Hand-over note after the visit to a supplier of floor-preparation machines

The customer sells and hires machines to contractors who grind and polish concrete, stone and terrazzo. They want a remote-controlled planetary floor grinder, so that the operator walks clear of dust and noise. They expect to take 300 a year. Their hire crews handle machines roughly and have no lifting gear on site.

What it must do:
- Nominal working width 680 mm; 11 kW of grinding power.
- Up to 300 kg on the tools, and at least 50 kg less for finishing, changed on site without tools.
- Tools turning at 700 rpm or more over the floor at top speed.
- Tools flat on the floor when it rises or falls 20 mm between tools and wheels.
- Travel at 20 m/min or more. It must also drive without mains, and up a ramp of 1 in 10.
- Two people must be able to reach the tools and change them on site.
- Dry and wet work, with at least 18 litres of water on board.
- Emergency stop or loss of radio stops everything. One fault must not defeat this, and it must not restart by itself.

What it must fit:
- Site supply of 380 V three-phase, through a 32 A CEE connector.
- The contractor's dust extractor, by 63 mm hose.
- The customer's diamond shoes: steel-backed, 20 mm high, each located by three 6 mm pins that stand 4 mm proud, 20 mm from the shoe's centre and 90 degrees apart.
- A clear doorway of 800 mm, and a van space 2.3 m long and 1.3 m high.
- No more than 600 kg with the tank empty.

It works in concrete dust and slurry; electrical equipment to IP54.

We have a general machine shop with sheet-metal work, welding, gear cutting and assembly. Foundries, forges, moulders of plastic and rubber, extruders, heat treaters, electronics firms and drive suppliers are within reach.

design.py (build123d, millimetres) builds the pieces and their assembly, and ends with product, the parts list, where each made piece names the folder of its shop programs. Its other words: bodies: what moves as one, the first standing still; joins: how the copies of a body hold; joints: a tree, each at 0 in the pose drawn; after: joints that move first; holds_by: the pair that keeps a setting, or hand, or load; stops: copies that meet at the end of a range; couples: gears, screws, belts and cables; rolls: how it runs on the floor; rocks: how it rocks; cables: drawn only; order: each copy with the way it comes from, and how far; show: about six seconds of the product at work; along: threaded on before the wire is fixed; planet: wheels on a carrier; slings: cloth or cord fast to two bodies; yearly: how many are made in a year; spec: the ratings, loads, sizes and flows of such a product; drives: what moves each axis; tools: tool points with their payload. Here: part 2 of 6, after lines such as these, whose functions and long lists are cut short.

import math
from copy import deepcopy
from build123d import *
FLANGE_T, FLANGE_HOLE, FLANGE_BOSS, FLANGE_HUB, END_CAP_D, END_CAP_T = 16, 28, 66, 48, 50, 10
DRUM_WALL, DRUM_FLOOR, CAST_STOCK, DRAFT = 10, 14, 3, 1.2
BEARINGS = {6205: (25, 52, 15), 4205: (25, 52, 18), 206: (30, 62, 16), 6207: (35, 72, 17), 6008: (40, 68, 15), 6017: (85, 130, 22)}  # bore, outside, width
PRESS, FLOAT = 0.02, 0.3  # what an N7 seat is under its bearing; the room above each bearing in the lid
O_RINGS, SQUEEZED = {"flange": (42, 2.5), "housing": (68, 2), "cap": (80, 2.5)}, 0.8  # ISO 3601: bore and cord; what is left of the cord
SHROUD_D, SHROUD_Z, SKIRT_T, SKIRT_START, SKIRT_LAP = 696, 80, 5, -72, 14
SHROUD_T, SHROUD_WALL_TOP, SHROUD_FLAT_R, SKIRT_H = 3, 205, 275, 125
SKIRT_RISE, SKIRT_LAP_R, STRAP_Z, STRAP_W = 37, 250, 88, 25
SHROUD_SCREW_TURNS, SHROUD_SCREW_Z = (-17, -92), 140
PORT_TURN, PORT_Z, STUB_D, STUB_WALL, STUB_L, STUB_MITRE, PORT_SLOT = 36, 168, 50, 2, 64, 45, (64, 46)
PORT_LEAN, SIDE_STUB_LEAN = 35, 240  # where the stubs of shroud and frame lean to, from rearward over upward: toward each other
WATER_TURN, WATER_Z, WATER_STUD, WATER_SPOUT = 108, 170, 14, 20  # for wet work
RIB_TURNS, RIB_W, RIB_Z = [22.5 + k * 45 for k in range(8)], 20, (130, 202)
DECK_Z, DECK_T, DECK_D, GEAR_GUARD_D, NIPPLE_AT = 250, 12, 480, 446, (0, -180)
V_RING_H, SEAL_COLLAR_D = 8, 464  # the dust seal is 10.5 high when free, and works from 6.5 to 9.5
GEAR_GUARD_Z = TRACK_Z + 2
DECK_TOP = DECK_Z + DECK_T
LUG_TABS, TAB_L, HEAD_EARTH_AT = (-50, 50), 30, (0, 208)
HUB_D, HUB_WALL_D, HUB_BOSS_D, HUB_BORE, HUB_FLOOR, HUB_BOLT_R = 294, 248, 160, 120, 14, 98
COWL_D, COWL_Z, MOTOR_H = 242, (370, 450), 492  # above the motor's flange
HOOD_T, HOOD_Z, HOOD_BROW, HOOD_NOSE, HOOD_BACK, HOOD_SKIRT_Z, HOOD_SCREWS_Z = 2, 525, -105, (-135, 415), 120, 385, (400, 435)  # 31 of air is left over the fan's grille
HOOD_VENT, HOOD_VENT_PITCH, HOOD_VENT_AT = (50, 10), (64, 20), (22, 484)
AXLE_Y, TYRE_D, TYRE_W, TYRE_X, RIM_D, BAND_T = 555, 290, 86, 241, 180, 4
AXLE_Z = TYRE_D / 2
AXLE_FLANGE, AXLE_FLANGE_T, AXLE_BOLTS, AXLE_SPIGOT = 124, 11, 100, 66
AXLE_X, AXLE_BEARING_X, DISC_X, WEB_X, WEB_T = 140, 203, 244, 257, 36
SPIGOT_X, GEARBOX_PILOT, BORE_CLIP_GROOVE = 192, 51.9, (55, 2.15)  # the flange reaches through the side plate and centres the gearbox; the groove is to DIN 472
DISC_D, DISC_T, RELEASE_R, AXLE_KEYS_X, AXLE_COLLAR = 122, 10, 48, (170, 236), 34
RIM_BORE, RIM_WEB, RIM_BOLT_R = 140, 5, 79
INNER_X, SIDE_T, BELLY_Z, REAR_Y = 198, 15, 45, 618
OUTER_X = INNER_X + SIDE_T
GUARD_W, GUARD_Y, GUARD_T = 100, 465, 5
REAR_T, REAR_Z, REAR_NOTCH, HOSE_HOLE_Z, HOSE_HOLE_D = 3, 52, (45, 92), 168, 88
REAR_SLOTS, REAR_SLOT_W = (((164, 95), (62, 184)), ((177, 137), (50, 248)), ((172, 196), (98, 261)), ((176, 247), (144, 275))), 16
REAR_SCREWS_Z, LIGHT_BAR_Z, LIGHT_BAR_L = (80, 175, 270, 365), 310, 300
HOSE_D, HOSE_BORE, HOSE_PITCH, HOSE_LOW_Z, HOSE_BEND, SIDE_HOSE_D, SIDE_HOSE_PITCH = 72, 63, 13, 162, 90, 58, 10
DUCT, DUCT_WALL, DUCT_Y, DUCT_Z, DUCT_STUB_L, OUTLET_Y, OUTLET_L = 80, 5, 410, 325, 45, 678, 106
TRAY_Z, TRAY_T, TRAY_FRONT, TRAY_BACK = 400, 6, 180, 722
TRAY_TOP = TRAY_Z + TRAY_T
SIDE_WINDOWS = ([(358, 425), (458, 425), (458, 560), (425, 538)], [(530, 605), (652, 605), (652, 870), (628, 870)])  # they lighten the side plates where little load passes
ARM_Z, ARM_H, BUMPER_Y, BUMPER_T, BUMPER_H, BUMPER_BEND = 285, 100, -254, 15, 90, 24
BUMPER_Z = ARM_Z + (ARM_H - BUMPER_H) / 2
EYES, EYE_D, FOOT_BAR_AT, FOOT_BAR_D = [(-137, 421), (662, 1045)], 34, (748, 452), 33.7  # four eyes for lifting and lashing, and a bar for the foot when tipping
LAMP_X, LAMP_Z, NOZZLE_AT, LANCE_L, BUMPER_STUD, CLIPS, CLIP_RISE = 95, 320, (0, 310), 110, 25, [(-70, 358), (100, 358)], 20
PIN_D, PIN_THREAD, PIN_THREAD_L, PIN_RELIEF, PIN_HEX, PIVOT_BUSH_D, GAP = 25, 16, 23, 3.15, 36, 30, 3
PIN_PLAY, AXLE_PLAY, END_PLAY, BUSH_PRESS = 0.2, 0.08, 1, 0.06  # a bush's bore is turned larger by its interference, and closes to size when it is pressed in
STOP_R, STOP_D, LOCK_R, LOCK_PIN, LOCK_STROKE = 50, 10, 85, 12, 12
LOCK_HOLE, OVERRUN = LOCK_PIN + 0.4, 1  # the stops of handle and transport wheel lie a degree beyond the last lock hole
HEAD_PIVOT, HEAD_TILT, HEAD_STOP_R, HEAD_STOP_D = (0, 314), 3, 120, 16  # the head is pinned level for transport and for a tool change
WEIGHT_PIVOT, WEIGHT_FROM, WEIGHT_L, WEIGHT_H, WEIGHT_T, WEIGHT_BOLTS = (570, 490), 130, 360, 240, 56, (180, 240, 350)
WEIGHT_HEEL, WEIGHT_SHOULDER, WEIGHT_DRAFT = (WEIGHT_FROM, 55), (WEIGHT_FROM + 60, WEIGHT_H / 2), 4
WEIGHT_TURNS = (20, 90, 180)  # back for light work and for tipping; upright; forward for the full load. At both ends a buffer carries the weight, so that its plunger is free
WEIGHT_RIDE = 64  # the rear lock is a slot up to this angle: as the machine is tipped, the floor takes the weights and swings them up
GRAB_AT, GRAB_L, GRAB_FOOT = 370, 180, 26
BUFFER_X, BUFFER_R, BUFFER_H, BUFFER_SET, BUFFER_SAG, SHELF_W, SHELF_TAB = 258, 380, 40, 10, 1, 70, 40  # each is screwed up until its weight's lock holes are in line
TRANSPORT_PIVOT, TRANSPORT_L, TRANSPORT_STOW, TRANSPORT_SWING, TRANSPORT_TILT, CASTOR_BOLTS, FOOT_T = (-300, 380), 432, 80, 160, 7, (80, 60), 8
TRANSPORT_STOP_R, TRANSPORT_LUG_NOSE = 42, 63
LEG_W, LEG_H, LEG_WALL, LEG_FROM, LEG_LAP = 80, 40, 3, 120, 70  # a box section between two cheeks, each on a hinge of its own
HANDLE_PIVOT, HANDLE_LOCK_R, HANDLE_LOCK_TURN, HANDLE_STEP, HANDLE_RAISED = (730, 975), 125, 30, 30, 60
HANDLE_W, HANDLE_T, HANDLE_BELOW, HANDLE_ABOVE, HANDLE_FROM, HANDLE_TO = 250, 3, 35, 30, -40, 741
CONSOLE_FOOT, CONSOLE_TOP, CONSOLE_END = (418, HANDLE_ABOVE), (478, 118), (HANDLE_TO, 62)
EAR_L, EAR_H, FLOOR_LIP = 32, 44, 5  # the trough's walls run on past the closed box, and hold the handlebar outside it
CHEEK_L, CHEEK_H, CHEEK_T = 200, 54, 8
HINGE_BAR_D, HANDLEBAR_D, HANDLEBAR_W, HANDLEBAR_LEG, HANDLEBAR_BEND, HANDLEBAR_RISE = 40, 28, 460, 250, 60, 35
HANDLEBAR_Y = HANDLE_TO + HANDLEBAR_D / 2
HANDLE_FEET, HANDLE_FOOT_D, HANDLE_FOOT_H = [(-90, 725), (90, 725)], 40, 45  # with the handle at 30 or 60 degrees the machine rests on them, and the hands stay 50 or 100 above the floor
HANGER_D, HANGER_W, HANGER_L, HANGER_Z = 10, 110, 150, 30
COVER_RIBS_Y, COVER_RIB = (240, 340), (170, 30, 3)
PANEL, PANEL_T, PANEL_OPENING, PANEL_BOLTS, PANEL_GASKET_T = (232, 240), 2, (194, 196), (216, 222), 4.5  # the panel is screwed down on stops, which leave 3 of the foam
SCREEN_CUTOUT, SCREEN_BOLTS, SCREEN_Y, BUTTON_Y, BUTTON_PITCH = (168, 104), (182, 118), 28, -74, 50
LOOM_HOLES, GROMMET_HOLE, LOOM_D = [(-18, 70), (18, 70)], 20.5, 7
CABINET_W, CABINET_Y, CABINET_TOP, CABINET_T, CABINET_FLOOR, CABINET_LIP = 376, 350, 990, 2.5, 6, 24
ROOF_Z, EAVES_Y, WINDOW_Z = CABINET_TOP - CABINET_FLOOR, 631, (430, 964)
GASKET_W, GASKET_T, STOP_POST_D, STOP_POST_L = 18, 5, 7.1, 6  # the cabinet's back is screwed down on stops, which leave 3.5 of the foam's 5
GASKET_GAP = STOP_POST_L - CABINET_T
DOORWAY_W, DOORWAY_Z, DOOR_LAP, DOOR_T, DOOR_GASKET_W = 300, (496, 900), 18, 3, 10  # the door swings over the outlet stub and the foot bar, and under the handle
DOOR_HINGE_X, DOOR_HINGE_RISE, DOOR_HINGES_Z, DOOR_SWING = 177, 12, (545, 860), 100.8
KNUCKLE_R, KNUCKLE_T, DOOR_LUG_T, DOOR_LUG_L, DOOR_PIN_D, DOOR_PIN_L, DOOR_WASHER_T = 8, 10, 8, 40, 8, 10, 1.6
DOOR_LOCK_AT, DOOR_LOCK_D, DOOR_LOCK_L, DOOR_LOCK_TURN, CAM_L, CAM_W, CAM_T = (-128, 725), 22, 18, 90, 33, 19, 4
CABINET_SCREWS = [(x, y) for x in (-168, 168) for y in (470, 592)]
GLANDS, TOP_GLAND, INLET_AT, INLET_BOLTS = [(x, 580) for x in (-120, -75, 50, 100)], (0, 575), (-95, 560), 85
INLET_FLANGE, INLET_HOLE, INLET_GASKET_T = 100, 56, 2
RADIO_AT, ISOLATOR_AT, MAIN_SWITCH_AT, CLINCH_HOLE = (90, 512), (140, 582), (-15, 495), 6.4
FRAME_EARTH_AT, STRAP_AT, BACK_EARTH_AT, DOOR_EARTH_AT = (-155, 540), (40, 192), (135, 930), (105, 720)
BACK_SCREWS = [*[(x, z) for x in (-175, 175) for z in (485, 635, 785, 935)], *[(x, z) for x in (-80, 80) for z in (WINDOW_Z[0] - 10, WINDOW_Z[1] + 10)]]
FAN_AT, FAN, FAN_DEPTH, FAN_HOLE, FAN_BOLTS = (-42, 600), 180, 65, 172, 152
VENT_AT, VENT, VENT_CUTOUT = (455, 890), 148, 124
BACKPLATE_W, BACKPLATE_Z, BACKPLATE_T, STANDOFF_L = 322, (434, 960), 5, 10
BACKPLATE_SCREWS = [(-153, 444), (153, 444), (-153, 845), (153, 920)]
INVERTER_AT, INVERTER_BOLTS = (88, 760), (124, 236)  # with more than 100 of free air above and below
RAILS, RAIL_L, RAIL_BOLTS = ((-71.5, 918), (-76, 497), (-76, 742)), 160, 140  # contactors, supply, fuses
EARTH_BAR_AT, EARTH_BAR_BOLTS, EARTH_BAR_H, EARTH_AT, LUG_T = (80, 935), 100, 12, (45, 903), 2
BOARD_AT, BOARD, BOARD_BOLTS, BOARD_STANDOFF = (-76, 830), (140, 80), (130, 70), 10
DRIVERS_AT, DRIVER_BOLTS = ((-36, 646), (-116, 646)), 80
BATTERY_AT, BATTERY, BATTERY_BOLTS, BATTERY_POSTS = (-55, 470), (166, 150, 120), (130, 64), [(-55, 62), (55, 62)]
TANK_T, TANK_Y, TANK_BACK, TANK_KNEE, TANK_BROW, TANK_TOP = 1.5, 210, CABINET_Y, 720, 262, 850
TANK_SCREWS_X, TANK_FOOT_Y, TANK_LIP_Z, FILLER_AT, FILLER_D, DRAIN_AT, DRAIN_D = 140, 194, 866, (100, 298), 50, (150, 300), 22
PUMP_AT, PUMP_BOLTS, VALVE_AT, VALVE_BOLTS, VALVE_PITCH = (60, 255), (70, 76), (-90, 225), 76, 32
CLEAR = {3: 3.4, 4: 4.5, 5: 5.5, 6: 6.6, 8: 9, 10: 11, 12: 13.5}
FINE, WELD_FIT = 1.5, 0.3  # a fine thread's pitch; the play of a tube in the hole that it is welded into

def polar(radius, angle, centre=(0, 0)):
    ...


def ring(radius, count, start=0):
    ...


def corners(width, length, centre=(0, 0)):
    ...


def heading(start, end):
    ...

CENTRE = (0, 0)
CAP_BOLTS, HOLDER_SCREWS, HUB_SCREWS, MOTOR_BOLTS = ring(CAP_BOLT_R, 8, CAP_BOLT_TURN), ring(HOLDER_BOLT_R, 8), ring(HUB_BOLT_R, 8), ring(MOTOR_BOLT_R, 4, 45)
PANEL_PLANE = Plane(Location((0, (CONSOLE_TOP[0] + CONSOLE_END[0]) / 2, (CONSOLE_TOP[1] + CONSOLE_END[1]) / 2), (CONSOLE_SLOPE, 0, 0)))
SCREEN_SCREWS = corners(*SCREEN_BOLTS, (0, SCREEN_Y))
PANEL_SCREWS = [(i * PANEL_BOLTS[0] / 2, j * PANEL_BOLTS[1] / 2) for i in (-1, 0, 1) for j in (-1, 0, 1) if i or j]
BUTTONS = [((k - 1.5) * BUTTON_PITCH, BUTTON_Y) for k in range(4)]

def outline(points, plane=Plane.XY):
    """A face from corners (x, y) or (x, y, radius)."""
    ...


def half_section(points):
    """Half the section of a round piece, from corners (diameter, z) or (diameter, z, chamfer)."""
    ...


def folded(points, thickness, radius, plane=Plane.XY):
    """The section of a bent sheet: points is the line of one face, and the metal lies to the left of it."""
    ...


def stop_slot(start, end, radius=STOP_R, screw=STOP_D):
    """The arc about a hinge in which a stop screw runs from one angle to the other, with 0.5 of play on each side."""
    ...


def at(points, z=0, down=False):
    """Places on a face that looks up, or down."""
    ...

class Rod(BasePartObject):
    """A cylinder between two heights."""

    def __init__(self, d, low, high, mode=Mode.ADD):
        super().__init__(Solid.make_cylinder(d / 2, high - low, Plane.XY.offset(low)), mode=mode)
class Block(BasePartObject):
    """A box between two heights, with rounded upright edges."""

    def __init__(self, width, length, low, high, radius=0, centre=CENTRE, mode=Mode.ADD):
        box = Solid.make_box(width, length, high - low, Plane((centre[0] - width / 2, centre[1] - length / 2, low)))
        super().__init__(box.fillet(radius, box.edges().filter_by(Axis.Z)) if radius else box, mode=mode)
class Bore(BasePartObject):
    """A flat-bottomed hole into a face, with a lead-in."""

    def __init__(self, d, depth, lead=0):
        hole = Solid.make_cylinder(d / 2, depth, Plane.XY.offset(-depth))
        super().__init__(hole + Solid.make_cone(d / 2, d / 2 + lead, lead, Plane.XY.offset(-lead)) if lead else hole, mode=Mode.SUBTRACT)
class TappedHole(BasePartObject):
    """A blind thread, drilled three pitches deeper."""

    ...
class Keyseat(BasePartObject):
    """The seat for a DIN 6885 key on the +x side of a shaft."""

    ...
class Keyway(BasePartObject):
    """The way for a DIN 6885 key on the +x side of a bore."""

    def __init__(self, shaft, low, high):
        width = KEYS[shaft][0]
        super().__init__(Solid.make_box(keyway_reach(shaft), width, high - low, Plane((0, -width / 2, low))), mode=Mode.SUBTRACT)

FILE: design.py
def make_deck():
    with BuildPart() as deck:
        with BuildSketch():
            Circle(DECK_D / 2)
            Circle(HUB_BOSS_D / 2 + 0.3, mode=Mode.SUBTRACT)
            with Locations(*HUB_SCREWS):
                Circle(CLEAR[12] / 2, mode=Mode.SUBTRACT)
            with Locations(*[(side * (INNER_X - GAP - SIDE_T / 2), y) for side in (-1, 1) for y in LUG_TABS]):  # the pivot lugs stand in these slots
                Rectangle(SIDE_T + WELD_FIT, TAB_L + WELD_FIT, mode=Mode.SUBTRACT)
        extrude(amount=DECK_T)
        with at([NIPPLE_AT]):  # greases the fixed gear
            Hole(6 / 2)
        with at([HEAD_EARTH_AT]):
            Hole(5 / 2)
    return deck.part


def make_pivot_lug():
    foot = DECK_TOP - HEAD_PIVOT[1]
    with BuildPart() as lug:
        with BuildSketch():
            add(outline([(-LOCK_R - 22, foot), (HEAD_STOP_R + 15, foot), (HEAD_STOP_R + 26, -20, 20), (HEAD_STOP_R + 26, 28, 18), (-LOCK_R - 22, 28, 18)]))
            with Locations(*[(x, foot) for x in LUG_TABS]):
                Rectangle(TAB_L, 2 * (DECK_T - 2))
            add(stop_slot(-HEAD_TILT, HEAD_TILT, HEAD_STOP_R, HEAD_STOP_D), mode=Mode.SUBTRACT)
        extrude(amount=SIDE_T)
        Hole(PIN_THREAD / 2)
        with at([(-LOCK_R, 0)]):
            Hole(LOCK_HOLE / 2)
    return lug.part


SEAM = 0.5


def hoop(d, height):
    """A strip rolled into a ring, with its seam on -y."""
    with BuildPart() as strip:
        Rod(d, 0, height)
        Rod(d - 2 * SHROUD_T, 0, height, Mode.SUBTRACT)
        revolve(Plane.YZ.rotated((0, 0, 180 - math.degrees(SEAM / d))) * outline([(d / 4, 0), (d, 0), (d, height), (d / 4, height)]), revolution_arc=math.degrees(2 * SEAM / d), mode=Mode.SUBTRACT)
    return strip.part


def make_gear_guard():
    return hoop(GEAR_GUARD_D, DECK_Z - GEAR_GUARD_Z)


def make_seal_collar():  # welded round the gear guard, it backs the dust seal and sets its height
    with BuildPart() as collar:
        with BuildSketch():
            Circle(SEAL_COLLAR_D / 2)
            Circle((GEAR_GUARD_D + WELD_FIT) / 2, mode=Mode.SUBTRACT)
        extrude(amount=SHROUD_T)
    return collar.part


PORTS_AT = ((180 - PORT_TURN, 180 - PORT_LEAN), (PORT_TURN, PORT_LEAN))  # left and right: the angle round the shroud, and that of the slot
WALL_HOLES = [(WATER_TURN, WATER_Z, CLEAR[12]), *[(turn, SHROUD_SCREW_Z, CLEAR[6]) for turn in SHROUD_SCREW_TURNS]]


def on_wall(turn, z):
    """The plane that touches the shroud's wall there, with x round it and y up."""
    return Plane((*polar(SHROUD_D / 2, turn), z), x_dir=(*polar(1, turn + 90), 0), z_dir=(*polar(1, turn), 0))


def make_shroud_wall():
    with BuildPart() as wall:
        add(hoop(SHROUD_D, SHROUD_WALL_TOP - SHROUD_Z))
        for turn, lean_to in PORTS_AT:
            with BuildSketch(on_wall(turn, PORT_Z - SHROUD_Z)):
                SlotOverall(*PORT_SLOT, lean_to)
            extrude(amount=-10, mode=Mode.SUBTRACT)
        for turn, z, d in WALL_HOLES:
            with Locations(on_wall(turn, z - SHROUD_Z)):
                Bore(d, 10)
    return wall.part


def make_shroud_rib():
    with BuildPart() as rib:
        Block(RIB_W, RIB_Z[1] - RIB_Z[0], 0, SHROUD_T, 3)
    return rib.part


SHROUD_BEND, SHROUD_SKIRT = 15, 12
SHROUD_TOP_LINE = [(GEAR_GUARD_D / 2 + 0.3, 0), (SHROUD_FLAT_R, 0), (SHROUD_D / 2, DECK_Z - SHROUD_WALL_TOP - SHROUD_SKIRT), (SHROUD_D / 2, DECK_Z - SHROUD_WALL_TOP)]


def make_shroud_top():
    with BuildPart() as top:
        revolve(folded(SHROUD_TOP_LINE, SHROUD_T, SHROUD_BEND, Plane.XZ))
    return top.part


HOOD_X = COWL_D / 2 + HOOD_T
HOOD_SCREWS = [Plane((side * HOOD_X, 0, z), x_dir=(0, side, 0), z_dir=(side, 0, 0)) for side in (-1, 1) for z in HOOD_SCREWS_Z]


def make_motor_hood():
    """Folded from one sheet, it keeps water and falling grit out of the motor's fan; the air comes in at the open back and through the slots. Heights are above the motor's flange."""
    bend, root = 2 * HOOD_T, HOOD_BROW + 2 * HOOD_T
    brow = HOOD_BROW + (HOOD_NOSE[0] - HOOD_BROW) * (bend + 3) / (HOOD_Z - HOOD_NOSE[1])
    with BuildPart() as hood:
        extrude(folded([(HOOD_X, HOOD_SKIRT_Z), (HOOD_X, HOOD_Z), (-HOOD_X, HOOD_Z), (-HOOD_X, HOOD_SKIRT_Z)], HOOD_T, HOOD_T, Plane.XZ), HOOD_BACK - HOOD_NOSE[0], both=True)
        with BuildSketch(Plane.YZ):
            add(outline([(root, HOOD_Z), (root, HOOD_Z - bend - 3), (brow, HOOD_Z - bend - 3), HOOD_NOSE, (HOOD_BROW, HOOD_SKIRT_Z, 10), (40, HOOD_SKIRT_Z, 10), (HOOD_BACK, COWL_Z[1], 10), (HOOD_BACK, HOOD_Z)]))
            with Locations(HOOD_VENT_AT):
                with GridLocations(*HOOD_VENT_PITCH, 2, 3):
                    SlotOverall(*HOOD_VENT, mode=Mode.SUBTRACT)
        extrude(amount=HOOD_X, both=True, mode=Mode.INTERSECT)
        extrude(folded([(CENTRE[0], HOOD_Z), (HOOD_BROW, HOOD_Z), HOOD_NOSE], HOOD_T, HOOD_T, Plane.YZ), HOOD_X - bend - 1, both=True)
        with Locations(*HOOD_SCREWS):
            Bore(CLEAR[5], HOOD_T)
    return hood.part


def stub(d, length):
    with BuildPart() as tube:
        with BuildSketch():
            Circle(d / 2)
            Circle(d / 2 - STUB_WALL, mode=Mode.SUBTRACT)
        extrude(amount=length)
    return tube.part


def make_hose_stub():  # for 50 mm hose, mitred so that the hose needs only a gentle bend
    with BuildPart() as tube:
        with Locations((0, 0, -STUB_D)):
            add(stub(STUB_D, STUB_D + STUB_L))
        split(bisect_by=Plane.XY.rotated((0, STUB_MITRE, 0)), keep=Keep.TOP)
    return tube.part


SKIRT_R, SKIRT_RAMP_TURN = SHROUD_D / 2 - 0.04, SKIRT_START + SKIRT_LAP  # the strap squeezes it onto the shroud
SKIRT_LAP_CENTRE = polar(SKIRT_RISE, SKIRT_RAMP_TURN - 90, polar(SKIRT_R - SKIRT_LAP_R, SKIRT_RAMP_TURN))
SKIRT_LAP_ARC = math.degrees(((SKIRT_RAMP_TURN - SKIRT_START + SKIRT_LAP) * math.pi / 360 * SHROUD_D - SKIRT_RISE) / SKIRT_LAP_R)


def make_skirt():
    """A strip wrapped round the shroud; its outer end rides up over the inner one."""
    with BuildPart() as skirt:
        with BuildSketch():
            with BuildLine():
                faces = []
                for out in (0, SKIRT_T):
                    wrap = CenterArc(CENTRE, SKIRT_R + out, SKIRT_START, SKIRT_RAMP_TURN - SKIRT_START - 360)
                    lap = CenterArc(SKIRT_LAP_CENTRE, SKIRT_LAP_R + out, SKIRT_RAMP_TURN, -SKIRT_LAP_ARC)
                    Line(wrap @ 1, lap @ 0)
                    faces.append((wrap @ 0, lap @ 1))
                for ends in zip(*faces):
                    Line(*ends)
            make_face()
        extrude(amount=SKIRT_H)
    return skirt.part


# Frame. Flat pieces that stand along the machine are drawn with x rearward and y up.

WEIGHT_LOCKS = [polar(LOCK_R, turn, WEIGHT_PIVOT) for turn in WEIGHT_TURNS[1:]]
HEAD_STOP, HEAD_LOCK = polar(HEAD_STOP_R, 0, HEAD_PIVOT), polar(LOCK_R, 180, HEAD_PIVOT)
HANDLE_STOP, HANDLE_LOCK = polar(STOP_R, HANDLE_LOCK_TURN, HANDLE_PIVOT), polar(HANDLE_LOCK_R, HANDLE_LOCK_TURN, HANDLE_PIVOT)
AXLE_SCREWS = corners(AXLE_BOLTS, AXLE_BOLTS, (AXLE_Y, AXLE_Z))


def shelf_under(turn, point, facing):
    """The middle of the shelf's upper face and the angle of its buffer, under that point of a weight's edge which faces that way."""
    draft = (BUFFER_X - OUTER_X - GAP - SIDE_T + CAST_STOCK) * math.tan(math.radians(WEIGHT_DRAFT))
    edge = polar(math.hypot(*point), turn + heading(CENTRE, point), WEIGHT_PIVOT)
    return polar(BUFFER_H + BUFFER_SET - BUFFER_SAG - draft, turn + facing, edge), turn + facing - 180


SHELVES = [shelf_under(WEIGHT_TURNS[0], ((WEIGHT_HEEL[0] + WEIGHT_SHOULDER[0]) / 2, -(WEIGHT_HEEL[1] + WEIGHT_SHOULDER[1]) / 2), 270 - heading(WEIGHT_HEEL, WEIGHT_SHOULDER)),
           shelf_under(WEIGHT_TURNS[-1], (BUFFER_R, WEIGHT_H / 2), 90)]


def make_side_plate():
    top, arm_top, horn = EYES[1][1] + 35, ARM_Z + ARM_H, FOOT_BAR_AT[0] + 30
    with BuildPart() as plate:
        with BuildSketch():
            add(outline([(REAR_Y - 10, BELLY_Z), (REAR_Y, BELLY_Z + 10), (REAR_Y, TRAY_TOP, 5), (670, TRAY_TOP, 30), (745, 370, 15), (horn, 435, 30), (horn, 485, 25), (685, 520, 40), (685, 830, 80),
                         (HANDLE_LOCK[0] + 40, HANDLE_LOCK[1] + 5, 20), (HANDLE_LOCK[0] - 10, top - 12, 30), (EYES[1][0] - 35, top, 32), (590, 850, 80), (510, 640, 80), (400, 560, 60), (330, 440, 60),
                         (120, arm_top, 80), (-90, arm_top, 20), (-105, EYES[0][1] + 35, 25), (-170, EYES[0][1] + 35, 30), (-170, ARM_Z, 10), (285, ARM_Z, 40), (335, 150, 20), (450, 140, 25), (GUARD_Y - 5, BELLY_Z, 10)]))
            for places, d in (([(AXLE_Y, AXLE_Z)], AXLE_SPIGOT + 0.5), (EYES, EYE_D), ([FOOT_BAR_AT], FOOT_BAR_D + WELD_FIT)):
                with Locations(*places):
                    Circle(d / 2, mode=Mode.SUBTRACT)
            with Locations((DUCT_Y, DUCT_Z)):
                SlotOverall(*PORT_SLOT, SIDE_STUB_LEAN, mode=Mode.SUBTRACT)
            with Locations(WEIGHT_PIVOT):
                add(stop_slot(WEIGHT_TURNS[0] - OVERRUN, WEIGHT_RIDE, LOCK_R, LOCK_PIN), mode=Mode.SUBTRACT)
            for window in SIDE_WINDOWS:
                add(outline([(*corner, 10) for corner in window]), mode=Mode.SUBTRACT)
            for place, turn in SHELVES:
                with Locations(polar(-SIDE_T / 2, turn, place)):
                    Rectangle(SIDE_T + WELD_FIT, SHELF_TAB + WELD_FIT, turn, mode=Mode.SUBTRACT)
        extrude(amount=SIDE_T)
        for places, d in (([HEAD_PIVOT, HANDLE_PIVOT], PIVOT_BUSH_D), ([WEIGHT_PIVOT], PIN_THREAD), ([HEAD_STOP], HEAD_STOP_D), ([HANDLE_STOP], STOP_D), ([HEAD_LOCK, HANDLE_LOCK], 20), (WEIGHT_LOCKS, LOCK_HOLE),
                          (AXLE_SCREWS, CLEAR[8]), (CLIPS, 5)):
            with at(places):
                Hole(d / 2)
        with Locations(*[Plane((REAR_Y, z, SIDE_T / 2), z_dir=(1, 0, 0)) for z in REAR_SCREWS_Z]):
            TappedHole(6, 15)
    return plate.part


def make_buffer_shelf():  # its tab stands in a slot of the side plate
    root, half = OUTER_X - BUFFER_X, SHELF_W / 2
    with BuildPart() as shelf:
        with BuildSketch():
            add(outline([(root, -half), (25, -half, 20), (25, half, 20), (root, half)]))
            with Locations((root, 0)):
                Rectangle(2 * (SIDE_T - 1), SHELF_TAB)
        extrude(amount=SIDE_T)
        Hole(10 / 2)
    return shelf.part


def make_foot_bar():
    return stub(FOOT_BAR_D, 2 * OUTER_X)


def make_cross_duct():  # the frame's cross tube also joins the two dust hoses
    with BuildPart() as duct:
        with BuildSketch(Plane.YZ):
            RectangleRounded(DUCT, DUCT, 1.5 * DUCT_WALL)
            RectangleRounded(DUCT - 2 * DUCT_WALL, DUCT - 2 * DUCT_WALL, 0.5 * DUCT_WALL, mode=Mode.SUBTRACT)
        extrude(amount=INNER_X, both=True)
        with at([CENTRE], -DUCT / 2, down=True):
            Bore(HOSE_BORE + WELD_FIT, DUCT_WALL + 1)
    return duct.part


def make_outlet_stub():  # for 63 mm hose
    return stub(HOSE_BORE, OUTLET_L)


def make_duct_stub():  # for 63 mm hose
    return stub(HOSE_BORE, DUCT_STUB_L)


BATTERY_SCREWS = corners(*BATTERY_BOLTS, (BATTERY_AT[0], BATTERY_AT[1] + BATTERY_BOLTS[1] / 2))
TANK_FEET = [(side * TANK_SCREWS_X, TANK_FOOT_Y) for side in (-1, 1)]
PUMP_SCREWS = corners(*PUMP_BOLTS, PUMP_AT)
VALVE_SCREWS = [(VALVE_AT[0] + side * VALVE_BOLTS / 2, VALVE_AT[1]) for side in (-1, 1)]


def make_tray():
    with BuildPart() as tray:
        with BuildSketch():
            add(outline([(-INNER_X, TRAY_FRONT), (INNER_X, TRAY_FRONT), (INNER_X, REAR_Y), (110, REAR_Y, 10), (50, TRAY_BACK, 20), (-50, TRAY_BACK, 20), (-110, REAR_Y, 10), (-INNER_X, REAR_Y)]))
            with Locations(((GLANDS[0][0] + GLANDS[-1][0]) / 2, GLANDS[0][1])):
                SlotCenterToCenter(GLANDS[-1][0] - GLANDS[0][0], 46, mode=Mode.SUBTRACT)
            for places, d in (([(0, OUTLET_Y)], HOSE_BORE + WELD_FIT), ([DRAIN_AT], 36), (CABINET_SCREWS + BATTERY_SCREWS, CLEAR[6])):
                with Locations(*places):
                    Circle(d / 2, mode=Mode.SUBTRACT)
        extrude(amount=TRAY_T)
        with at(TANK_FEET):
            Hole(6 / 2)
        with at([*PUMP_SCREWS, *VALVE_SCREWS, FRAME_EARTH_AT, STRAP_AT]):
            Hole(5 / 2)
    return tray.part


BUMPER_HOLES = [(-LAMP_X, LAMP_Z), (LAMP_X, LAMP_Z), NOZZLE_AT]


def make_bumper():
    knee = BUMPER_Y + INNER_X - 135
    with BuildPart() as bumper:
        extrude(folded([(-INNER_X, -115), (-INNER_X, knee), (-135, BUMPER_Y), (135, BUMPER_Y), (INNER_X, knee), (INNER_X, -115)], BUMPER_T, BUMPER_BEND), BUMPER_H)
        with Locations(*[Plane((x, BUMPER_Y, z - BUMPER_Z), z_dir=(0, -1, 0)) for x, z in BUMPER_HOLES]):
            Bore(12, BUMPER_T)
    return bumper.part


def make_drive_guard():
    with BuildPart() as guard:
        extrude(folded([(0, 0), (REAR_Y - GUARD_Y, 0), (REAR_Y - GUARD_Y, 42)], GUARD_T, 6, Plane.YZ), GUARD_W / 2, both=True)
        fillet(guard.edges().filter_by(Axis.Z).group_by(Axis.Y)[0], 8)
    return guard.part


REAR_SCREWS = [(side * (INNER_X + SIDE_T / 2), z) for side in (-1, 1) for z in REAR_SCREWS_Z]
LIGHT_BAR_SCREWS = [(side * (LIGHT_BAR_L / 2 + 10), LIGHT_BAR_Z) for side in (-1, 1)]
LIGHT_BAR_LEAD = (-120, LIGHT_BAR_Z)


def make_rear_plate():
    half = [(*REAR_NOTCH, 10), (INNER_X - GUARD_W, REAR_Z), (OUTER_X, REAR_Z, 5), (OUTER_X, TRAY_Z - 2, 5)]
    with BuildPart() as plate:
        with BuildSketch():
            add(outline(half + [(-x, *rest) for x, *rest in half[::-1]]))
            for side in (-1, 1):
                for start, end in REAR_SLOTS:
                    with Locations((side * (start[0] + end[0]) / 2, (start[1] + end[1]) / 2)):
                        SlotCenterToCenter(math.dist(start, end), REAR_SLOT_W, side * heading(start, end), mode=Mode.SUBTRACT)
            for places, d in (([(0, HOSE_HOLE_Z)], HOSE_HOLE_D), (REAR_SCREWS, CLEAR[6]), ([LIGHT_BAR_LEAD], 12), (LIGHT_BAR_SCREWS, CLINCH_HOLE)):
                with Locations(*places):
                    Circle(d / 2, mode=Mode.SUBTRACT)
        extrude(amount=REAR_T)
    return plate.part


# Wheels: z points outward along the axle.

AXLE_BEARING_END, HUB_X = AXLE_BEARING_X + BEARINGS[4205][2], WEB_X + SIDE_T
RIM_SCREWS = ring(RIM_BOLT_R, 6, 30)


def make_axle_flange():
    """Its lip and a circlip hold the bearing, and the bearing holds the axle. The gearbox slides in the same bore, so that the side plate may be a millimetre thicker or thinner."""
    lip, end, seat, (groove_d, groove_w) = AXLE_BEARING_END - OUTER_X, SPIGOT_X - OUTER_X, AXLE_BEARING_X - OUTER_X, BORE_CLIP_GROOVE
    with BuildPart() as flange:
        Block(AXLE_FLANGE, AXLE_FLANGE, 0, AXLE_FLANGE_T, 10)
        revolve(half_section([(0, 0), (AXLE_SPIGOT, 0), (AXLE_SPIGOT, end, 0.8), (0, end)]))
        with at([CENTRE], end, down=True):
            Bore(52 - PRESS, lip - end, 0.8)
        Rod(groove_d, seat - groove_w, seat, Mode.SUBTRACT)
        Hole(45 / 2)
        with at(corners(AXLE_BOLTS, AXLE_BOLTS)):
            Hole(CLEAR[8] / 2)
    return flange.part


def make_axle():
    clip, collar, journal, end = (x - AXLE_X for x in (AXLE_BEARING_X, WEB_X - GAP - 3, WEB_X - GAP, WEB_X + WEB_T + GAP))
    with BuildPart() as axle:
        revolve(half_section([(0, 0), (25, 0, 1), (25, clip - 1.3), (23.9, clip - 1.3), (23.9, clip), (25, clip), (25, collar), (AXLE_COLLAR, collar), (AXLE_COLLAR, journal),
                              (PIN_D - AXLE_PLAY, journal), (PIN_D - AXLE_PLAY, end, 0.8), (0, end)]))
        for x in AXLE_KEYS_X:
            Keyseat(25, x - AXLE_X)
        with at([CENTRE], end):
            TappedHole(10, 20)
    return axle.part


def make_drive_disc():  # six holes for the wheel's release pin
    hub, nose = OUTER_X + AXLE_FLANGE_T + 1 - DISC_X, AXLE_BEARING_END - DISC_X
    with BuildPart() as disc:
        revolve(half_section([(25, nose, 0.5), (33, nose, 0.5), (33, hub), (54, hub, 1), (54, 0), (DISC_D, 0, 0.5), (DISC_D, DISC_T, 0.5), (AXLE_COLLAR + 0.4, DISC_T),
                              (AXLE_COLLAR + 0.4, DISC_T - 3), (25, DISC_T - 3, 0.5)]))
        with PolarLocations(RELEASE_R, 6):
            Hole(LOCK_HOLE / 2)
        Keyway(25, nose, DISC_T)
    return disc.part


def make_wheel_centre():  # the rim is screwed to its flange
    spigot = SIDE_T + RIM_WEB + 1
    with BuildPart() as centre:
        revolve(half_section([(PIVOT_BUSH_D, 0, 0.5), (RIM_D - 4, 0, 1), (RIM_D - 4, SIDE_T, 1), (RIM_BORE - 0.2, SIDE_T), (RIM_BORE - 0.2, spigot, 0.8), (50, spigot), (50, WEB_T, 1), (PIVOT_BUSH_D, WEB_T, 0.5)]))
        with at([(RELEASE_R, 0)], spigot):
            Bore(36, spigot - SIDE_T)
            Bore(20, spigot)
        with at(RIM_SCREWS, SIDE_T):
            Bore(8, SIDE_T)
    return centre.part

# Hinges, weights and transport wheel

def make_pivot_pin():
    """A shoulder bolt, M16 x 1.5; its shoulder seats on z = 0."""
    head = GAP + SIDE_T + END_PLAY
    with BuildPart() as pin:
        with BuildSketch(Plane.XY.offset(head)):
            RegularPolygon(PIN_HEX / 2, 6, major_radius=False)
        extrude(amount=8)
        revolve(half_section([(0, -PIN_THREAD_L), (PIN_THREAD, -PIN_THREAD_L, 1.2), (PIN_THREAD, -PIN_RELIEF), (13.6, -PIN_RELIEF), (13.6, 0), (PIN_D - PIN_PLAY, 0, 0.3), (PIN_D - PIN_PLAY, head), (0, head)]))
    return pin.part


def make_pivot_bush():
    with BuildPart() as bush:
        revolve(half_section([(PIN_D + BUSH_PRESS, END_PLAY - GAP, 0.5), (40, END_PLAY - GAP, 0.3), (40, 0), (PIVOT_BUSH_D + BUSH_PRESS, 0), (PIVOT_BUSH_D + BUSH_PRESS, SIDE_T, 0.6), (PIN_D + BUSH_PRESS, SIDE_T, 0.5)]))
    return bush.part


def hinged_arm(points):
    """An arm along +x with the holes for its bush and plunger."""
    with BuildPart() as arm:
        extrude(outline(points), SIDE_T)
        for x, d in ((0, PIVOT_BUSH_D), (LOCK_R, 20)):
            with at([(x, 0)]):
                Hole(d / 2)
    return arm.part


def make_weight_arm():
    end = WEIGHT_BOLTS[-1] + 35
    with BuildPart() as arm:
        add(hinged_arm([(-35, -35, 30), (end, -35, 15), (end, 35, 15), (-35, 35, 30)]))
        with at([(x, 0) for x in WEIGHT_BOLTS]):
            Hole(12 / 2)
    return arm.part


def weight_casting():
    half = [WEIGHT_HEEL, WEIGHT_SHOULDER, (WEIGHT_FROM + WEIGHT_L - 50, WEIGHT_H / 2), (WEIGHT_FROM + WEIGHT_L, 65)]
    with BuildPart() as casting:
        extrude(outline([(x, y, 14) for x, y in half] + [(x, -y, 14) for x, y in half[::-1]], Plane.XY.offset(-CAST_STOCK)), WEIGHT_T + CAST_STOCK, taper=WEIGHT_DRAFT)
        chamfer(casting.edges().group_by(Axis.Z)[-1], 8)
    return casting.part


GRAB_SCREWS = [(GRAB_AT + side * GRAB_L / 2, 0) for side in (-1, 1)]


def make_weight():
    with BuildPart() as weight:
        add(weight_casting())
        split(bisect_by=Plane.XY, keep=Keep.TOP)
        with at([(x, 0) for x in WEIGHT_BOLTS], WEIGHT_T):
            Bore(20, WEIGHT_T - 41)
            Bore(CLEAR[12], WEIGHT_T)
        with at(GRAB_SCREWS, WEIGHT_T):
            TappedHole(8, 20)
    return weight.part


TRANSPORT_DOWN = TRANSPORT_STOW + TRANSPORT_SWING
TRANSPORT_LOCKS = [polar(LOCK_R, turn) for turn in (TRANSPORT_STOW, TRANSPORT_DOWN)]
FOOT_TURN = 270 - TRANSPORT_DOWN + TRANSPORT_TILT  # the castor stands plumb once it has raised the head
FOOT_PLANE = Plane((TRANSPORT_L, 0, 0), x_dir=(*polar(1, FOOT_TURN - 90), 0), z_dir=(*polar(1, FOOT_TURN), 0))


def make_transport_lug():
    back, foot = BUMPER_Y - TRANSPORT_PIVOT[0], BUMPER_Z - TRANSPORT_PIVOT[1] - 4
    with BuildPart() as lug:
        with BuildSketch():
            add(outline([(back, foot, 3), (back, LOCK_R + 18, 16), (-12, LOCK_R + 18, 16), (-TRANSPORT_LUG_NOSE, 35, 30), (-TRANSPORT_LUG_NOSE, foot, 14)]))
            add(stop_slot(TRANSPORT_STOW - OVERRUN, TRANSPORT_DOWN + OVERRUN, TRANSPORT_STOP_R), mode=Mode.SUBTRACT)
        extrude(amount=SIDE_T)
        Hole(PIN_THREAD / 2)
        with at(TRANSPORT_LOCKS):
            Hole(LOCK_HOLE / 2)
    return lug.part


def make_transport_cheek():
    end = LEG_FROM + LEG_LAP
    with BuildPart() as cheek:
        add(hinged_arm([(-28, -28, 27), (LOCK_R + 15, -28, 40), (end, -13, 6), (end, 13, 6), (LOCK_R + 15, 28, 40), (-28, 28, 27)]))
        with at([(TRANSPORT_STOP_R, 0)]):
            Hole(STOP_D / 2)
    return cheek.part


def make_transport_arm():
    """Along +x from the hinge, and mitred for the castor's foot."""
    with BuildPart() as arm:
        with BuildSketch(Plane.YZ.offset(LEG_FROM)):
            RectangleRounded(LEG_H, LEG_W, 1.5 * LEG_WALL)
            RectangleRounded(LEG_H - 2 * LEG_WALL, LEG_W - 2 * LEG_WALL, 0.5 * LEG_WALL, mode=Mode.SUBTRACT)
        extrude(amount=TRANSPORT_L)
        split(bisect_by=FOOT_PLANE, keep=Keep.BOTTOM)
    return arm.part


def make_castor_foot():
    with BuildPart() as foot:
        Block(CASTOR_BOLTS[0] + 24, LEG_W + 16, 0, FOOT_T, 8)
        with at(corners(*CASTOR_BOLTS)):
            Hole(8 / 2)
    return foot.part


# Handle, with y along it from the hinge

SECTOR_TURNS = [90 + k * HANDLE_STEP for k in range(-2, 3)]
HINGE_BAR_X, HINGE_BAR_THREAD = INNER_X - GAP, PIN_THREAD_L + 3


def make_hinge_bar():
    with BuildPart() as bar:
        Rod(HINGE_BAR_D, -HINGE_BAR_X, HINGE_BAR_X)
        with Locations(Location((0, 0, HINGE_BAR_X)), Location((0, 0, -HINGE_BAR_X), (180, 0, 0))):
            TappedHole(PIN_THREAD, HINGE_BAR_THREAD, FINE)
    return bar.part


def make_handle_sector():
    with BuildPart() as sector:
        with BuildSketch():
            with BuildLine():
                rim = CenterArc(CENTRE, HANDLE_LOCK_R + 18, SECTOR_TURNS[0] - 9, SECTOR_TURNS[-1] - SECTOR_TURNS[0] + 18)
                Polyline(rim @ 1, (-24, -36), (24, -36), rim @ 0)
            make_face()
            fillet(vertices(), 8)
            Circle((HINGE_BAR_D + WELD_FIT) / 2, mode=Mode.SUBTRACT)
            add(stop_slot(SECTOR_TURNS[0] - OVERRUN, SECTOR_TURNS[-1] + OVERRUN), mode=Mode.SUBTRACT)
        extrude(amount=SIDE_T)
        with at([polar(HANDLE_LOCK_R, turn) for turn in SECTOR_TURNS]):
            Hole(LOCK_HOLE / 2)
    return sector.part


def make_handle_cheek():  # welded on each wall of the trough, where the hinge bar's torque enters it
    with BuildPart() as cheek:
        with BuildSketch():
            add(outline([(HANDLE_FROM + 5, -CHEEK_H / 2, 10), (CHEEK_L - 70, -CHEEK_H / 2, 40), (CHEEK_L, -10, 8), (CHEEK_L, 10, 8), (CHEEK_L - 70, CHEEK_H / 2, 40), (HANDLE_FROM + 5, CHEEK_H / 2, 10)]))
            Circle((HINGE_BAR_D + WELD_FIT) / 2, mode=Mode.SUBTRACT)
        extrude(amount=CHEEK_T)
    return cheek.part


HANDLE_LINE = [(HANDLE_FROM, HANDLE_ABOVE), CONSOLE_FOOT, CONSOLE_TOP, CONSOLE_END]


def make_handle_trough():
    half, floor_end, ear_end = HANDLE_W / 2, HANDLE_TO + FLOOR_LIP, HANDLE_TO + EAR_L
    with BuildPart() as trough:
        extrude(folded([(-half, CONSOLE_TOP[1]), (-half, -HANDLE_BELOW), (half, -HANDLE_BELOW), (half, CONSOLE_TOP[1])], HANDLE_T, 4, Plane.XZ.offset(-ear_end)), ear_end - HANDLE_FROM)
        with BuildSketch(Plane.YZ):
            add(outline([(HANDLE_FROM, -HANDLE_BELOW), *[(*point, 7 * (k > 0)) for k, point in enumerate(HANDLE_LINE)], (ear_end, EAR_H / 2, 6), (ear_end, -EAR_H / 2, 3), (floor_end, -EAR_H / 2, 3), (floor_end, -HANDLE_BELOW)]))
            Circle((HINGE_BAR_D + WELD_FIT) / 2, mode=Mode.SUBTRACT)
            with Locations((HANDLEBAR_Y + 20, 0)):
                SlotCenterToCenter(40, HANDLEBAR_D + WELD_FIT, mode=Mode.SUBTRACT)
        extrude(amount=half, both=True, mode=Mode.INTERSECT)
        with at(HANDLE_FEET, -HANDLE_BELOW, down=True):
            Bore(CLEAR[8], HANDLE_T)
    return trough.part


COVER_W, COVER_FOOT = HANDLE_W - 2 * HANDLE_T - WELD_FIT, HANDLE_T - HANDLE_BELOW


def handle_cover_folded():
    """Its end flanges reach the trough's floor and fit its corners. It is seam-welded all round, so that the handle is a closed box."""
    with BuildPart() as cover:
        extrude(folded([(HANDLE_TO, COVER_FOOT), *HANDLE_LINE[::-1], (HANDLE_FROM, COVER_FOOT)], HANDLE_T, 4, Plane.YZ), COVER_W / 2, both=True)
        fillet(cover.edges().filter_by(Axis.Y).group_by(Axis.Z)[0], 4)
        with Locations(PANEL_PLANE):
            Block(*PANEL_OPENING, -HANDLE_T, 0, 6, mode=Mode.SUBTRACT)
        with Locations(*[PANEL_PLANE.location * Pos(x, y) for x, y in PANEL_SCREWS]):
            Bore(STOP_POST_D, HANDLE_T)
        with at(LOOM_HOLES, HANDLE_ABOVE):
            Bore(GROMMET_HOLE, HANDLE_T)
    return cover.part


def make_handle_cover():
    length, width, depth = COVER_RIB
    with BuildPart() as cover:
        add(handle_cover_folded())
        for floor, mode in ((HANDLE_ABOVE - HANDLE_T - depth, Mode.ADD), (HANDLE_ABOVE - depth, Mode.SUBTRACT)):  # two ribs, pressed inward
            with BuildSketch(Plane.XY.offset(floor)):
                with Locations(*[(0, y) for y in COVER_RIBS_Y]):
                    RectangleRounded(length, width, 6)
            extrude(amount=depth, taper=-45, mode=mode)
    return cover.part


def make_control_panel():
    with BuildPart() as panel:
        Block(*PANEL, 0, PANEL_T, 8)
        Block(*SCREEN_CUTOUT, 0, PANEL_T, 1, (0, SCREEN_Y), Mode.SUBTRACT)
        with at(BUTTONS):
            Hole(22.4 / 2)  # IEC 60947 pilot devices
        with at(PANEL_SCREWS):
            Hole(CLEAR[5] / 2)
        with at(SCREEN_SCREWS):
            Hole(CLEAR[4] / 2)
    return panel.part


def make_handlebar():
    half = HANDLEBAR_W / 2
    with BuildPart() as bar:
        with BuildLine():
            FilletPolyline((-half, HANDLEBAR_LEG), (-half, 0), (half, 0), (half, HANDLEBAR_LEG), radius=HANDLEBAR_BEND)
        with BuildSketch(Plane((-half, HANDLEBAR_LEG, 0), z_dir=(0, -1, 0))):
            Circle(HANDLEBAR_D / 2)
            Circle(HANDLEBAR_D / 2 - 2, mode=Mode.SUBTRACT)
        sweep()
    return bar.part


def make_hose_hanger():  # carries the vacuum hose and the mains cable clear of the wheels
    half, straight = HANGER_W / 2, HANGER_L - HANGER_W / 2
    with BuildPart() as hanger:
        with BuildLine():
            Line((-half, 0), (-half, straight))
            ThreePointArc((-half, straight), (0, HANGER_L), (half, straight))
            Line((half, straight), (half, 0))
        with BuildSketch(Plane((-half, 0, 0), z_dir=(0, 1, 0))):
            Circle(HANGER_D / 2)
        sweep()
    return hanger.part


# Cabinet and tank; pieces that face the rear are drawn as seen from there

FRAME_Y = REAR_Y - CABINET_T
TANK_LIPS = [(side * TANK_SCREWS_X, TANK_LIP_Z) for side in (-1, 1)]
VENT_PLANES = [Plane((side * CABINET_W / 2, *VENT_AT), x_dir=(0, side, 0), z_dir=(side, 0, 0)) for side in (-1, 1)]


def upright(width, low, high, radius):
    """A rounded rectangle about the middle, between two heights."""
    return outline([(x, z, radius) for x, z in corners(width, high - low, (0, (low + high) / 2))])


def make_cabinet_shell():
    half = CABINET_W / 2
    with BuildPart() as shell:
        extrude(folded([(-half, FRAME_Y), (-half, CABINET_Y), (half, CABINET_Y), (half, FRAME_Y)], CABINET_T, 3), ROOF_Z - TRAY_TOP)
        for places, d in ((TANK_LIPS, CLINCH_HOLE), (BACKPLATE_SCREWS, 8.7)):
            with Locations(*[Plane((-x, CABINET_Y + CABINET_T, z - TRAY_TOP), z_dir=(0, 1, 0)) for x, z in places]):
                Bore(d, CABINET_T)
        with Locations(*[Pos(0, 0, -TRAY_TOP) * plane.location for plane in VENT_PLANES]):
            Block(VENT_CUTOUT + 0.4, VENT_CUTOUT + 0.4, -CABINET_T, 0, 2, mode=Mode.SUBTRACT)
    return shell.part


def make_cabinet_frame():
    """Seam-welded all round to shell, floor and roof, it gives the gasket of the cabinet's back one flat face."""
    with BuildPart() as frame:
        with BuildSketch():
            add(upright(CABINET_W, TRAY_TOP, ROOF_Z, 0))
            add(upright(CABINET_W - 2 * CABINET_LIP, *WINDOW_Z, 3), mode=Mode.SUBTRACT)
        extrude(amount=CABINET_T)
        with at(BACK_SCREWS):
            Hole(STOP_POST_D / 2)
    return frame.part


def make_cabinet_floor():
    half, front = CABINET_W / 2 - CABINET_T - 0.2, CABINET_Y + CABINET_T + 0.2
    with BuildPart() as floor:
        extrude(outline([(-half, front, 3), (half, front, 3), (half, FRAME_Y), (-half, FRAME_Y)]), CABINET_FLOOR)
        for places, d in ((CABINET_SCREWS, 6), (BATTERY_SCREWS, CLEAR[6]), (GLANDS, 25)):
            with at(places):
                Hole(d / 2)
    return floor.part


def make_cabinet_roof():
    """It is seam-welded onto the walls, and its eaves stand out over the door."""
    with BuildPart() as roof:
        Block(CABINET_W, EAVES_Y - CABINET_Y, 0, CABINET_FLOOR, 3 + CABINET_T, (0, (CABINET_Y + EAVES_Y) / 2))
        for places, d in (([INLET_AT], INLET_HOLE), (corners(INLET_BOLTS, INLET_BOLTS, INLET_AT), 5), ([TOP_GLAND], 25), ([RADIO_AT], 12.4), ([ISOLATOR_AT, MAIN_SWITCH_AT], 22.4)):
            with at(places):
                Hole(d / 2)
    return roof.part


FAN_SCREWS = corners(FAN_BOLTS, FAN_BOLTS, FAN_AT)


def make_cabinet_back():
    """It carries the door, and comes off only when the whole backplate is changed."""
    with BuildPart() as back:
        with BuildSketch():
            add(upright(CABINET_W - 4, TRAY_TOP + 2, ROOF_Z - 1, 4))
            add(upright(DOORWAY_W, *DOORWAY_Z, 6), mode=Mode.SUBTRACT)
            with Locations(*BACK_SCREWS):
                Circle(CLEAR[5] / 2, mode=Mode.SUBTRACT)
        extrude(amount=CABINET_T)
        with at([BACK_EARTH_AT]):
            Hole(5 / 2)
    return back.part


def make_cabinet_door():
    with BuildPart() as door:
        with BuildSketch():
            add(upright(DOORWAY_W + 2 * DOOR_LAP, DOORWAY_Z[0] - DOOR_LAP, DOORWAY_Z[1] + DOOR_LAP, 8))
            for places, d in (([FAN_AT], FAN_HOLE), (FAN_SCREWS, CLEAR[4])):
                with Locations(*places):
                    Circle(d / 2, mode=Mode.SUBTRACT)
            with Locations(DOOR_LOCK_AT):
                add(lock_section(0.4), mode=Mode.SUBTRACT)
        extrude(amount=DOOR_T)
        with at([DOOR_EARTH_AT]):
            Hole(5 / 2)
    return door.part


def lock_section(play=0):
    """The housing of a quarter-turn lock, with the flats that keep it from turning in the door."""
    with BuildSketch() as section:
        Circle((DOOR_LOCK_D + play) / 2)
        Rectangle(2 * DOOR_LOCK_D, 20 + play, mode=Mode.INTERSECT)
    return section.sketch


def make_hinge_knuckle():  # welded on the cabinet's back; x runs along the shut door, and y out from it
    r = KNUCKLE_R
    with BuildPart() as knuckle:
        with BuildSketch():
            Circle(r)
            Rectangle(2 * r, DOOR_HINGE_RISE, align=(Align.CENTER, Align.MAX))
        extrude(amount=KNUCKLE_T)
        Hole(6 / 2)
    return knuckle.part


def make_door_lug():  # welded on the door's face and edge
    r, edge, face = KNUCKLE_R, DOOR_HINGE_X - DOORWAY_W / 2 - DOOR_LAP, GASKET_GAP + DOOR_T - DOOR_HINGE_RISE
    with BuildPart() as lug:
        with BuildSketch():
            Circle(r)
            add(outline([(0, -r), (edge, -r), (edge, face), (DOOR_LUG_L, face), (DOOR_LUG_L, 0, 3), (edge, r, 10), (0, r)]))
        extrude(amount=DOOR_LUG_T)
        Hole((DOOR_PIN_D + 0.2) / 2)
    return lug.part


INVERTER_SCREWS = corners(*INVERTER_BOLTS, INVERTER_AT)
RAIL_SCREWS = [(x + side * RAIL_BOLTS / 2, z) for x, z in RAILS for side in (-1, 1)]
DRIVER_SCREWS = [(x, z + side * DRIVER_BOLTS / 2) for x, z in DRIVERS_AT for side in (-1, 1)]
BOARD_SCREWS = corners(*BOARD_BOLTS, BOARD_AT)
EARTH_BAR_SCREWS = [(EARTH_BAR_AT[0] + side * EARTH_BAR_BOLTS / 2, EARTH_BAR_AT[1]) for side in (-1, 1)]
BACKPLATE_TAPS = [*INVERTER_SCREWS, *RAIL_SCREWS, *DRIVER_SCREWS, *EARTH_BAR_SCREWS, EARTH_AT]


def make_backplate():
    with BuildPart() as plate:
        Block(BACKPLATE_W, BACKPLATE_Z[1] - BACKPLATE_Z[0], 0, BACKPLATE_T, 5, (0, sum(BACKPLATE_Z) / 2))
        for places, d in ((BACKPLATE_SCREWS, CLEAR[6]), (BACKPLATE_TAPS, 5), (BOARD_SCREWS, 4.2)):
            with at(places):
                Hole(d / 2)
    return plate.part


def make_controller_board():
    with BuildPart() as board:
        Block(*BOARD, 0, 1.6)
        with at(corners(*BOARD_BOLTS)):
            Hole(3.2 / 2)
    return board.part


TANK_FLOOR, TANK_REAR = TRAY_TOP + TANK_T, TANK_BACK - TANK_T


def make_tank_back():
    with BuildPart() as back:
        extrude(folded([(TANK_FOOT_Y - 12, TRAY_TOP), (TANK_BACK, TRAY_TOP), (TANK_BACK, TANK_LIP_Z + 12)], TANK_T, 2, Plane.YZ), CABINET_W / 2, both=True)
        for places, d in ((TANK_FEET, CLEAR[6]), ([DRAIN_AT], DRAIN_D + WELD_FIT)):
            with at(places, TANK_FLOOR):
                Bore(d, TANK_T)
        with Locations(*[Plane((x, TANK_BACK, z), z_dir=(0, 1, 0)) for x, z in TANK_LIPS]):
            Bore(CLEAR[5], TANK_T)
    return back.part


TANK_LINE = [(TANK_REAR, TANK_TOP), (TANK_BROW, TANK_TOP), (TANK_Y, TANK_KNEE), (TANK_Y, TANK_FLOOR)]


def make_tank_front():
    with BuildPart() as front:
        extrude(folded(TANK_LINE, TANK_T, 2, Plane.YZ), CABINET_W / 2 - TANK_T, both=True)
        with at([FILLER_AT], TANK_TOP):
            Bore(FILLER_D + WELD_FIT, TANK_T)
    return front.part


def make_tank_side():
    with BuildPart() as side:
        extrude(outline([TANK_LINE[0], (*TANK_LINE[1], 2 + TANK_T), (*TANK_LINE[2], 2 + TANK_T), TANK_LINE[3], (TANK_REAR, TANK_FLOOR, 2)]), TANK_T)
    return side.part


# Standard parts. A screw's head bears on z = 0, and its shank points down.

HEX_KEY = {4: 3, 5: 4, 6: 5, 8: 6, 10: 8, 12: 10, 16: 14}


class Hexagon(BasePartObject):
    def __init__(self, flats, low, high, mode=Mode.ADD):
        super().__init__(Solid.extrude(Face(Wire.make_polygon([(*point, low) for point in ring(flats / math.sqrt(3), 6)])), (0, 0, high - low)), mode=mode)


def cap_screw(d, length):
    head = {4: 7, 5: 8.5, 6: 10, 8: 13, 10: 16, 12: 18, 16: 24}[d]
    with BuildPart() as screw:
        revolve(half_section([(0, -length), (d, -length, 0.5), (d, 0), (head, 0), (head, d, 0.5), (0, d)]))
        Hexagon(HEX_KEY[d], 0.45 * d, d, Mode.SUBTRACT)
    return screw.part


def button_screw(d, length):
    head, key = {4: (7.6, 2.5), 5: (9.5, 3), 6: (10.5, 4), 8: (14, 5)}[d]
    with BuildPart() as screw:
        revolve(half_section([(0, -length), (d, -length, 0.5), (d, 0), (head, 0), (head, 0.1 * d), (0.85 * head, 0.35 * d), (1.25 * key, 0.55 * d), (0, 0.55 * d)]))
        Hexagon(key, 0.2 * d, d, Mode.SUBTRACT)
    return screw.part


def hex_bolt(d, length):
    flats, height = {8: (13, 5.3), 10: (16, 6.4), 12: (18, 7.5)}[d]
    with BuildPart() as bolt:
        Hexagon(flats, 0, height)
        revolve(half_section([(0, 0), (1.2 * flats, 0), (1.2 * flats, height, 0.1 * flats), (0, height)]), mode=Mode.INTERSECT)
        revolve(half_section([(0, -length), (d, -length, 0.6), (d, 0), (0, 0)]))
    return bolt.part


def turned(points):
    with BuildPart() as part:
        revolve(half_section(points))
    return part.part


def washer(bore, d, thickness):
    return turned([(bore, 0), (d, 0), (d, thickness), (bore, thickness)])


def hex_nut(d, flats, height):
    with BuildPart() as nut:
        Hexagon(flats, 0, height)
        Rod(d, 0, height, Mode.SUBTRACT)
    return nut.part


def o_ring(name):
    bore, cord = O_RINGS[name]
    with BuildPart() as seal:
        Torus((bore + cord) / 2, cord / 2)
    return seal.part


def make_v_ring():  # as it sits, stretched onto the gear guard up to the collar; its lip is bent back 2.5 and presses on z = 0
    return turned([(GEAR_GUARD_D + out, z) for out, z in ((0, 2), (4, 2), (10, -0.4), (13, -0.4), (6, 3), (13, 4), (13, V_RING_H), (0, V_RING_H))])


def make_spindle_v_ring():  # stretched on, it turns with the drive flange and flings the grit off; its lip presses on z = 0
    return turned([(FLANGE_BOSS + out, z) for out, z in ((-1.5, -7.5), (10, -7.5), (10, -4), (4, -3), (10, -0.6), (10, 0.4), (8, 0.4), (-1.5, -2.6))])


def make_grease_nipple():
    with BuildPart() as nipple:
        Hexagon(7, 0, 3)
        revolve(half_section([(0, -6), (6, -6, 0.5), (6, 3), (4.6, 5), (6.5, 8), (4, 10.5), (0, 10.5)]))
    return nipple.part


def make_clinch_nut():
    return turned([(5, -0.9), (CLINCH_HOLE, -0.9), (CLINCH_HOLE, 0), (8.7, 0), (8.7, 2), (5, 2)])


def make_cable_clip():
    with BuildPart() as clip:
        Block(CLIP_RISE + 7, 12, 0, 1, centre=((CLIP_RISE - 7) / 2, 0))
        Hole(CLEAR[5] / 2)
        with Locations(Location((CLIP_RISE, 0, 10.2), (90, 0, 0))):
            Rod(20, -6, 6)
            Rod(18, -6, 6, Mode.SUBTRACT)
    return clip.part


def make_magnet_screw():
    with BuildPart() as screw:
        revolve(half_section([(0, -12), (5, -12, 0.5), (5, -2.7), (9.3, -0.55), (9.3, 0), (0, 0)]))
        with PolarLocations(0, 2, 0, 180):  # cross recess
            add(Solid.extrude(outline([(-2.6, 0), (-0.8, -2.8), (0.8, -2.8), (2.6, 0)], Plane.XZ.offset(-0.5)).face(), (0, -1, 0)), mode=Mode.SUBTRACT)
    return screw.part


def set_screw(d, length):
    with BuildPart() as screw:
        revolve(half_section([(0, -length), (d, -length, 0.6), (d, 0), (0, 0)]))
        Hexagon(d / 2, -0.6 * d, 0, Mode.SUBTRACT)
    return screw.part
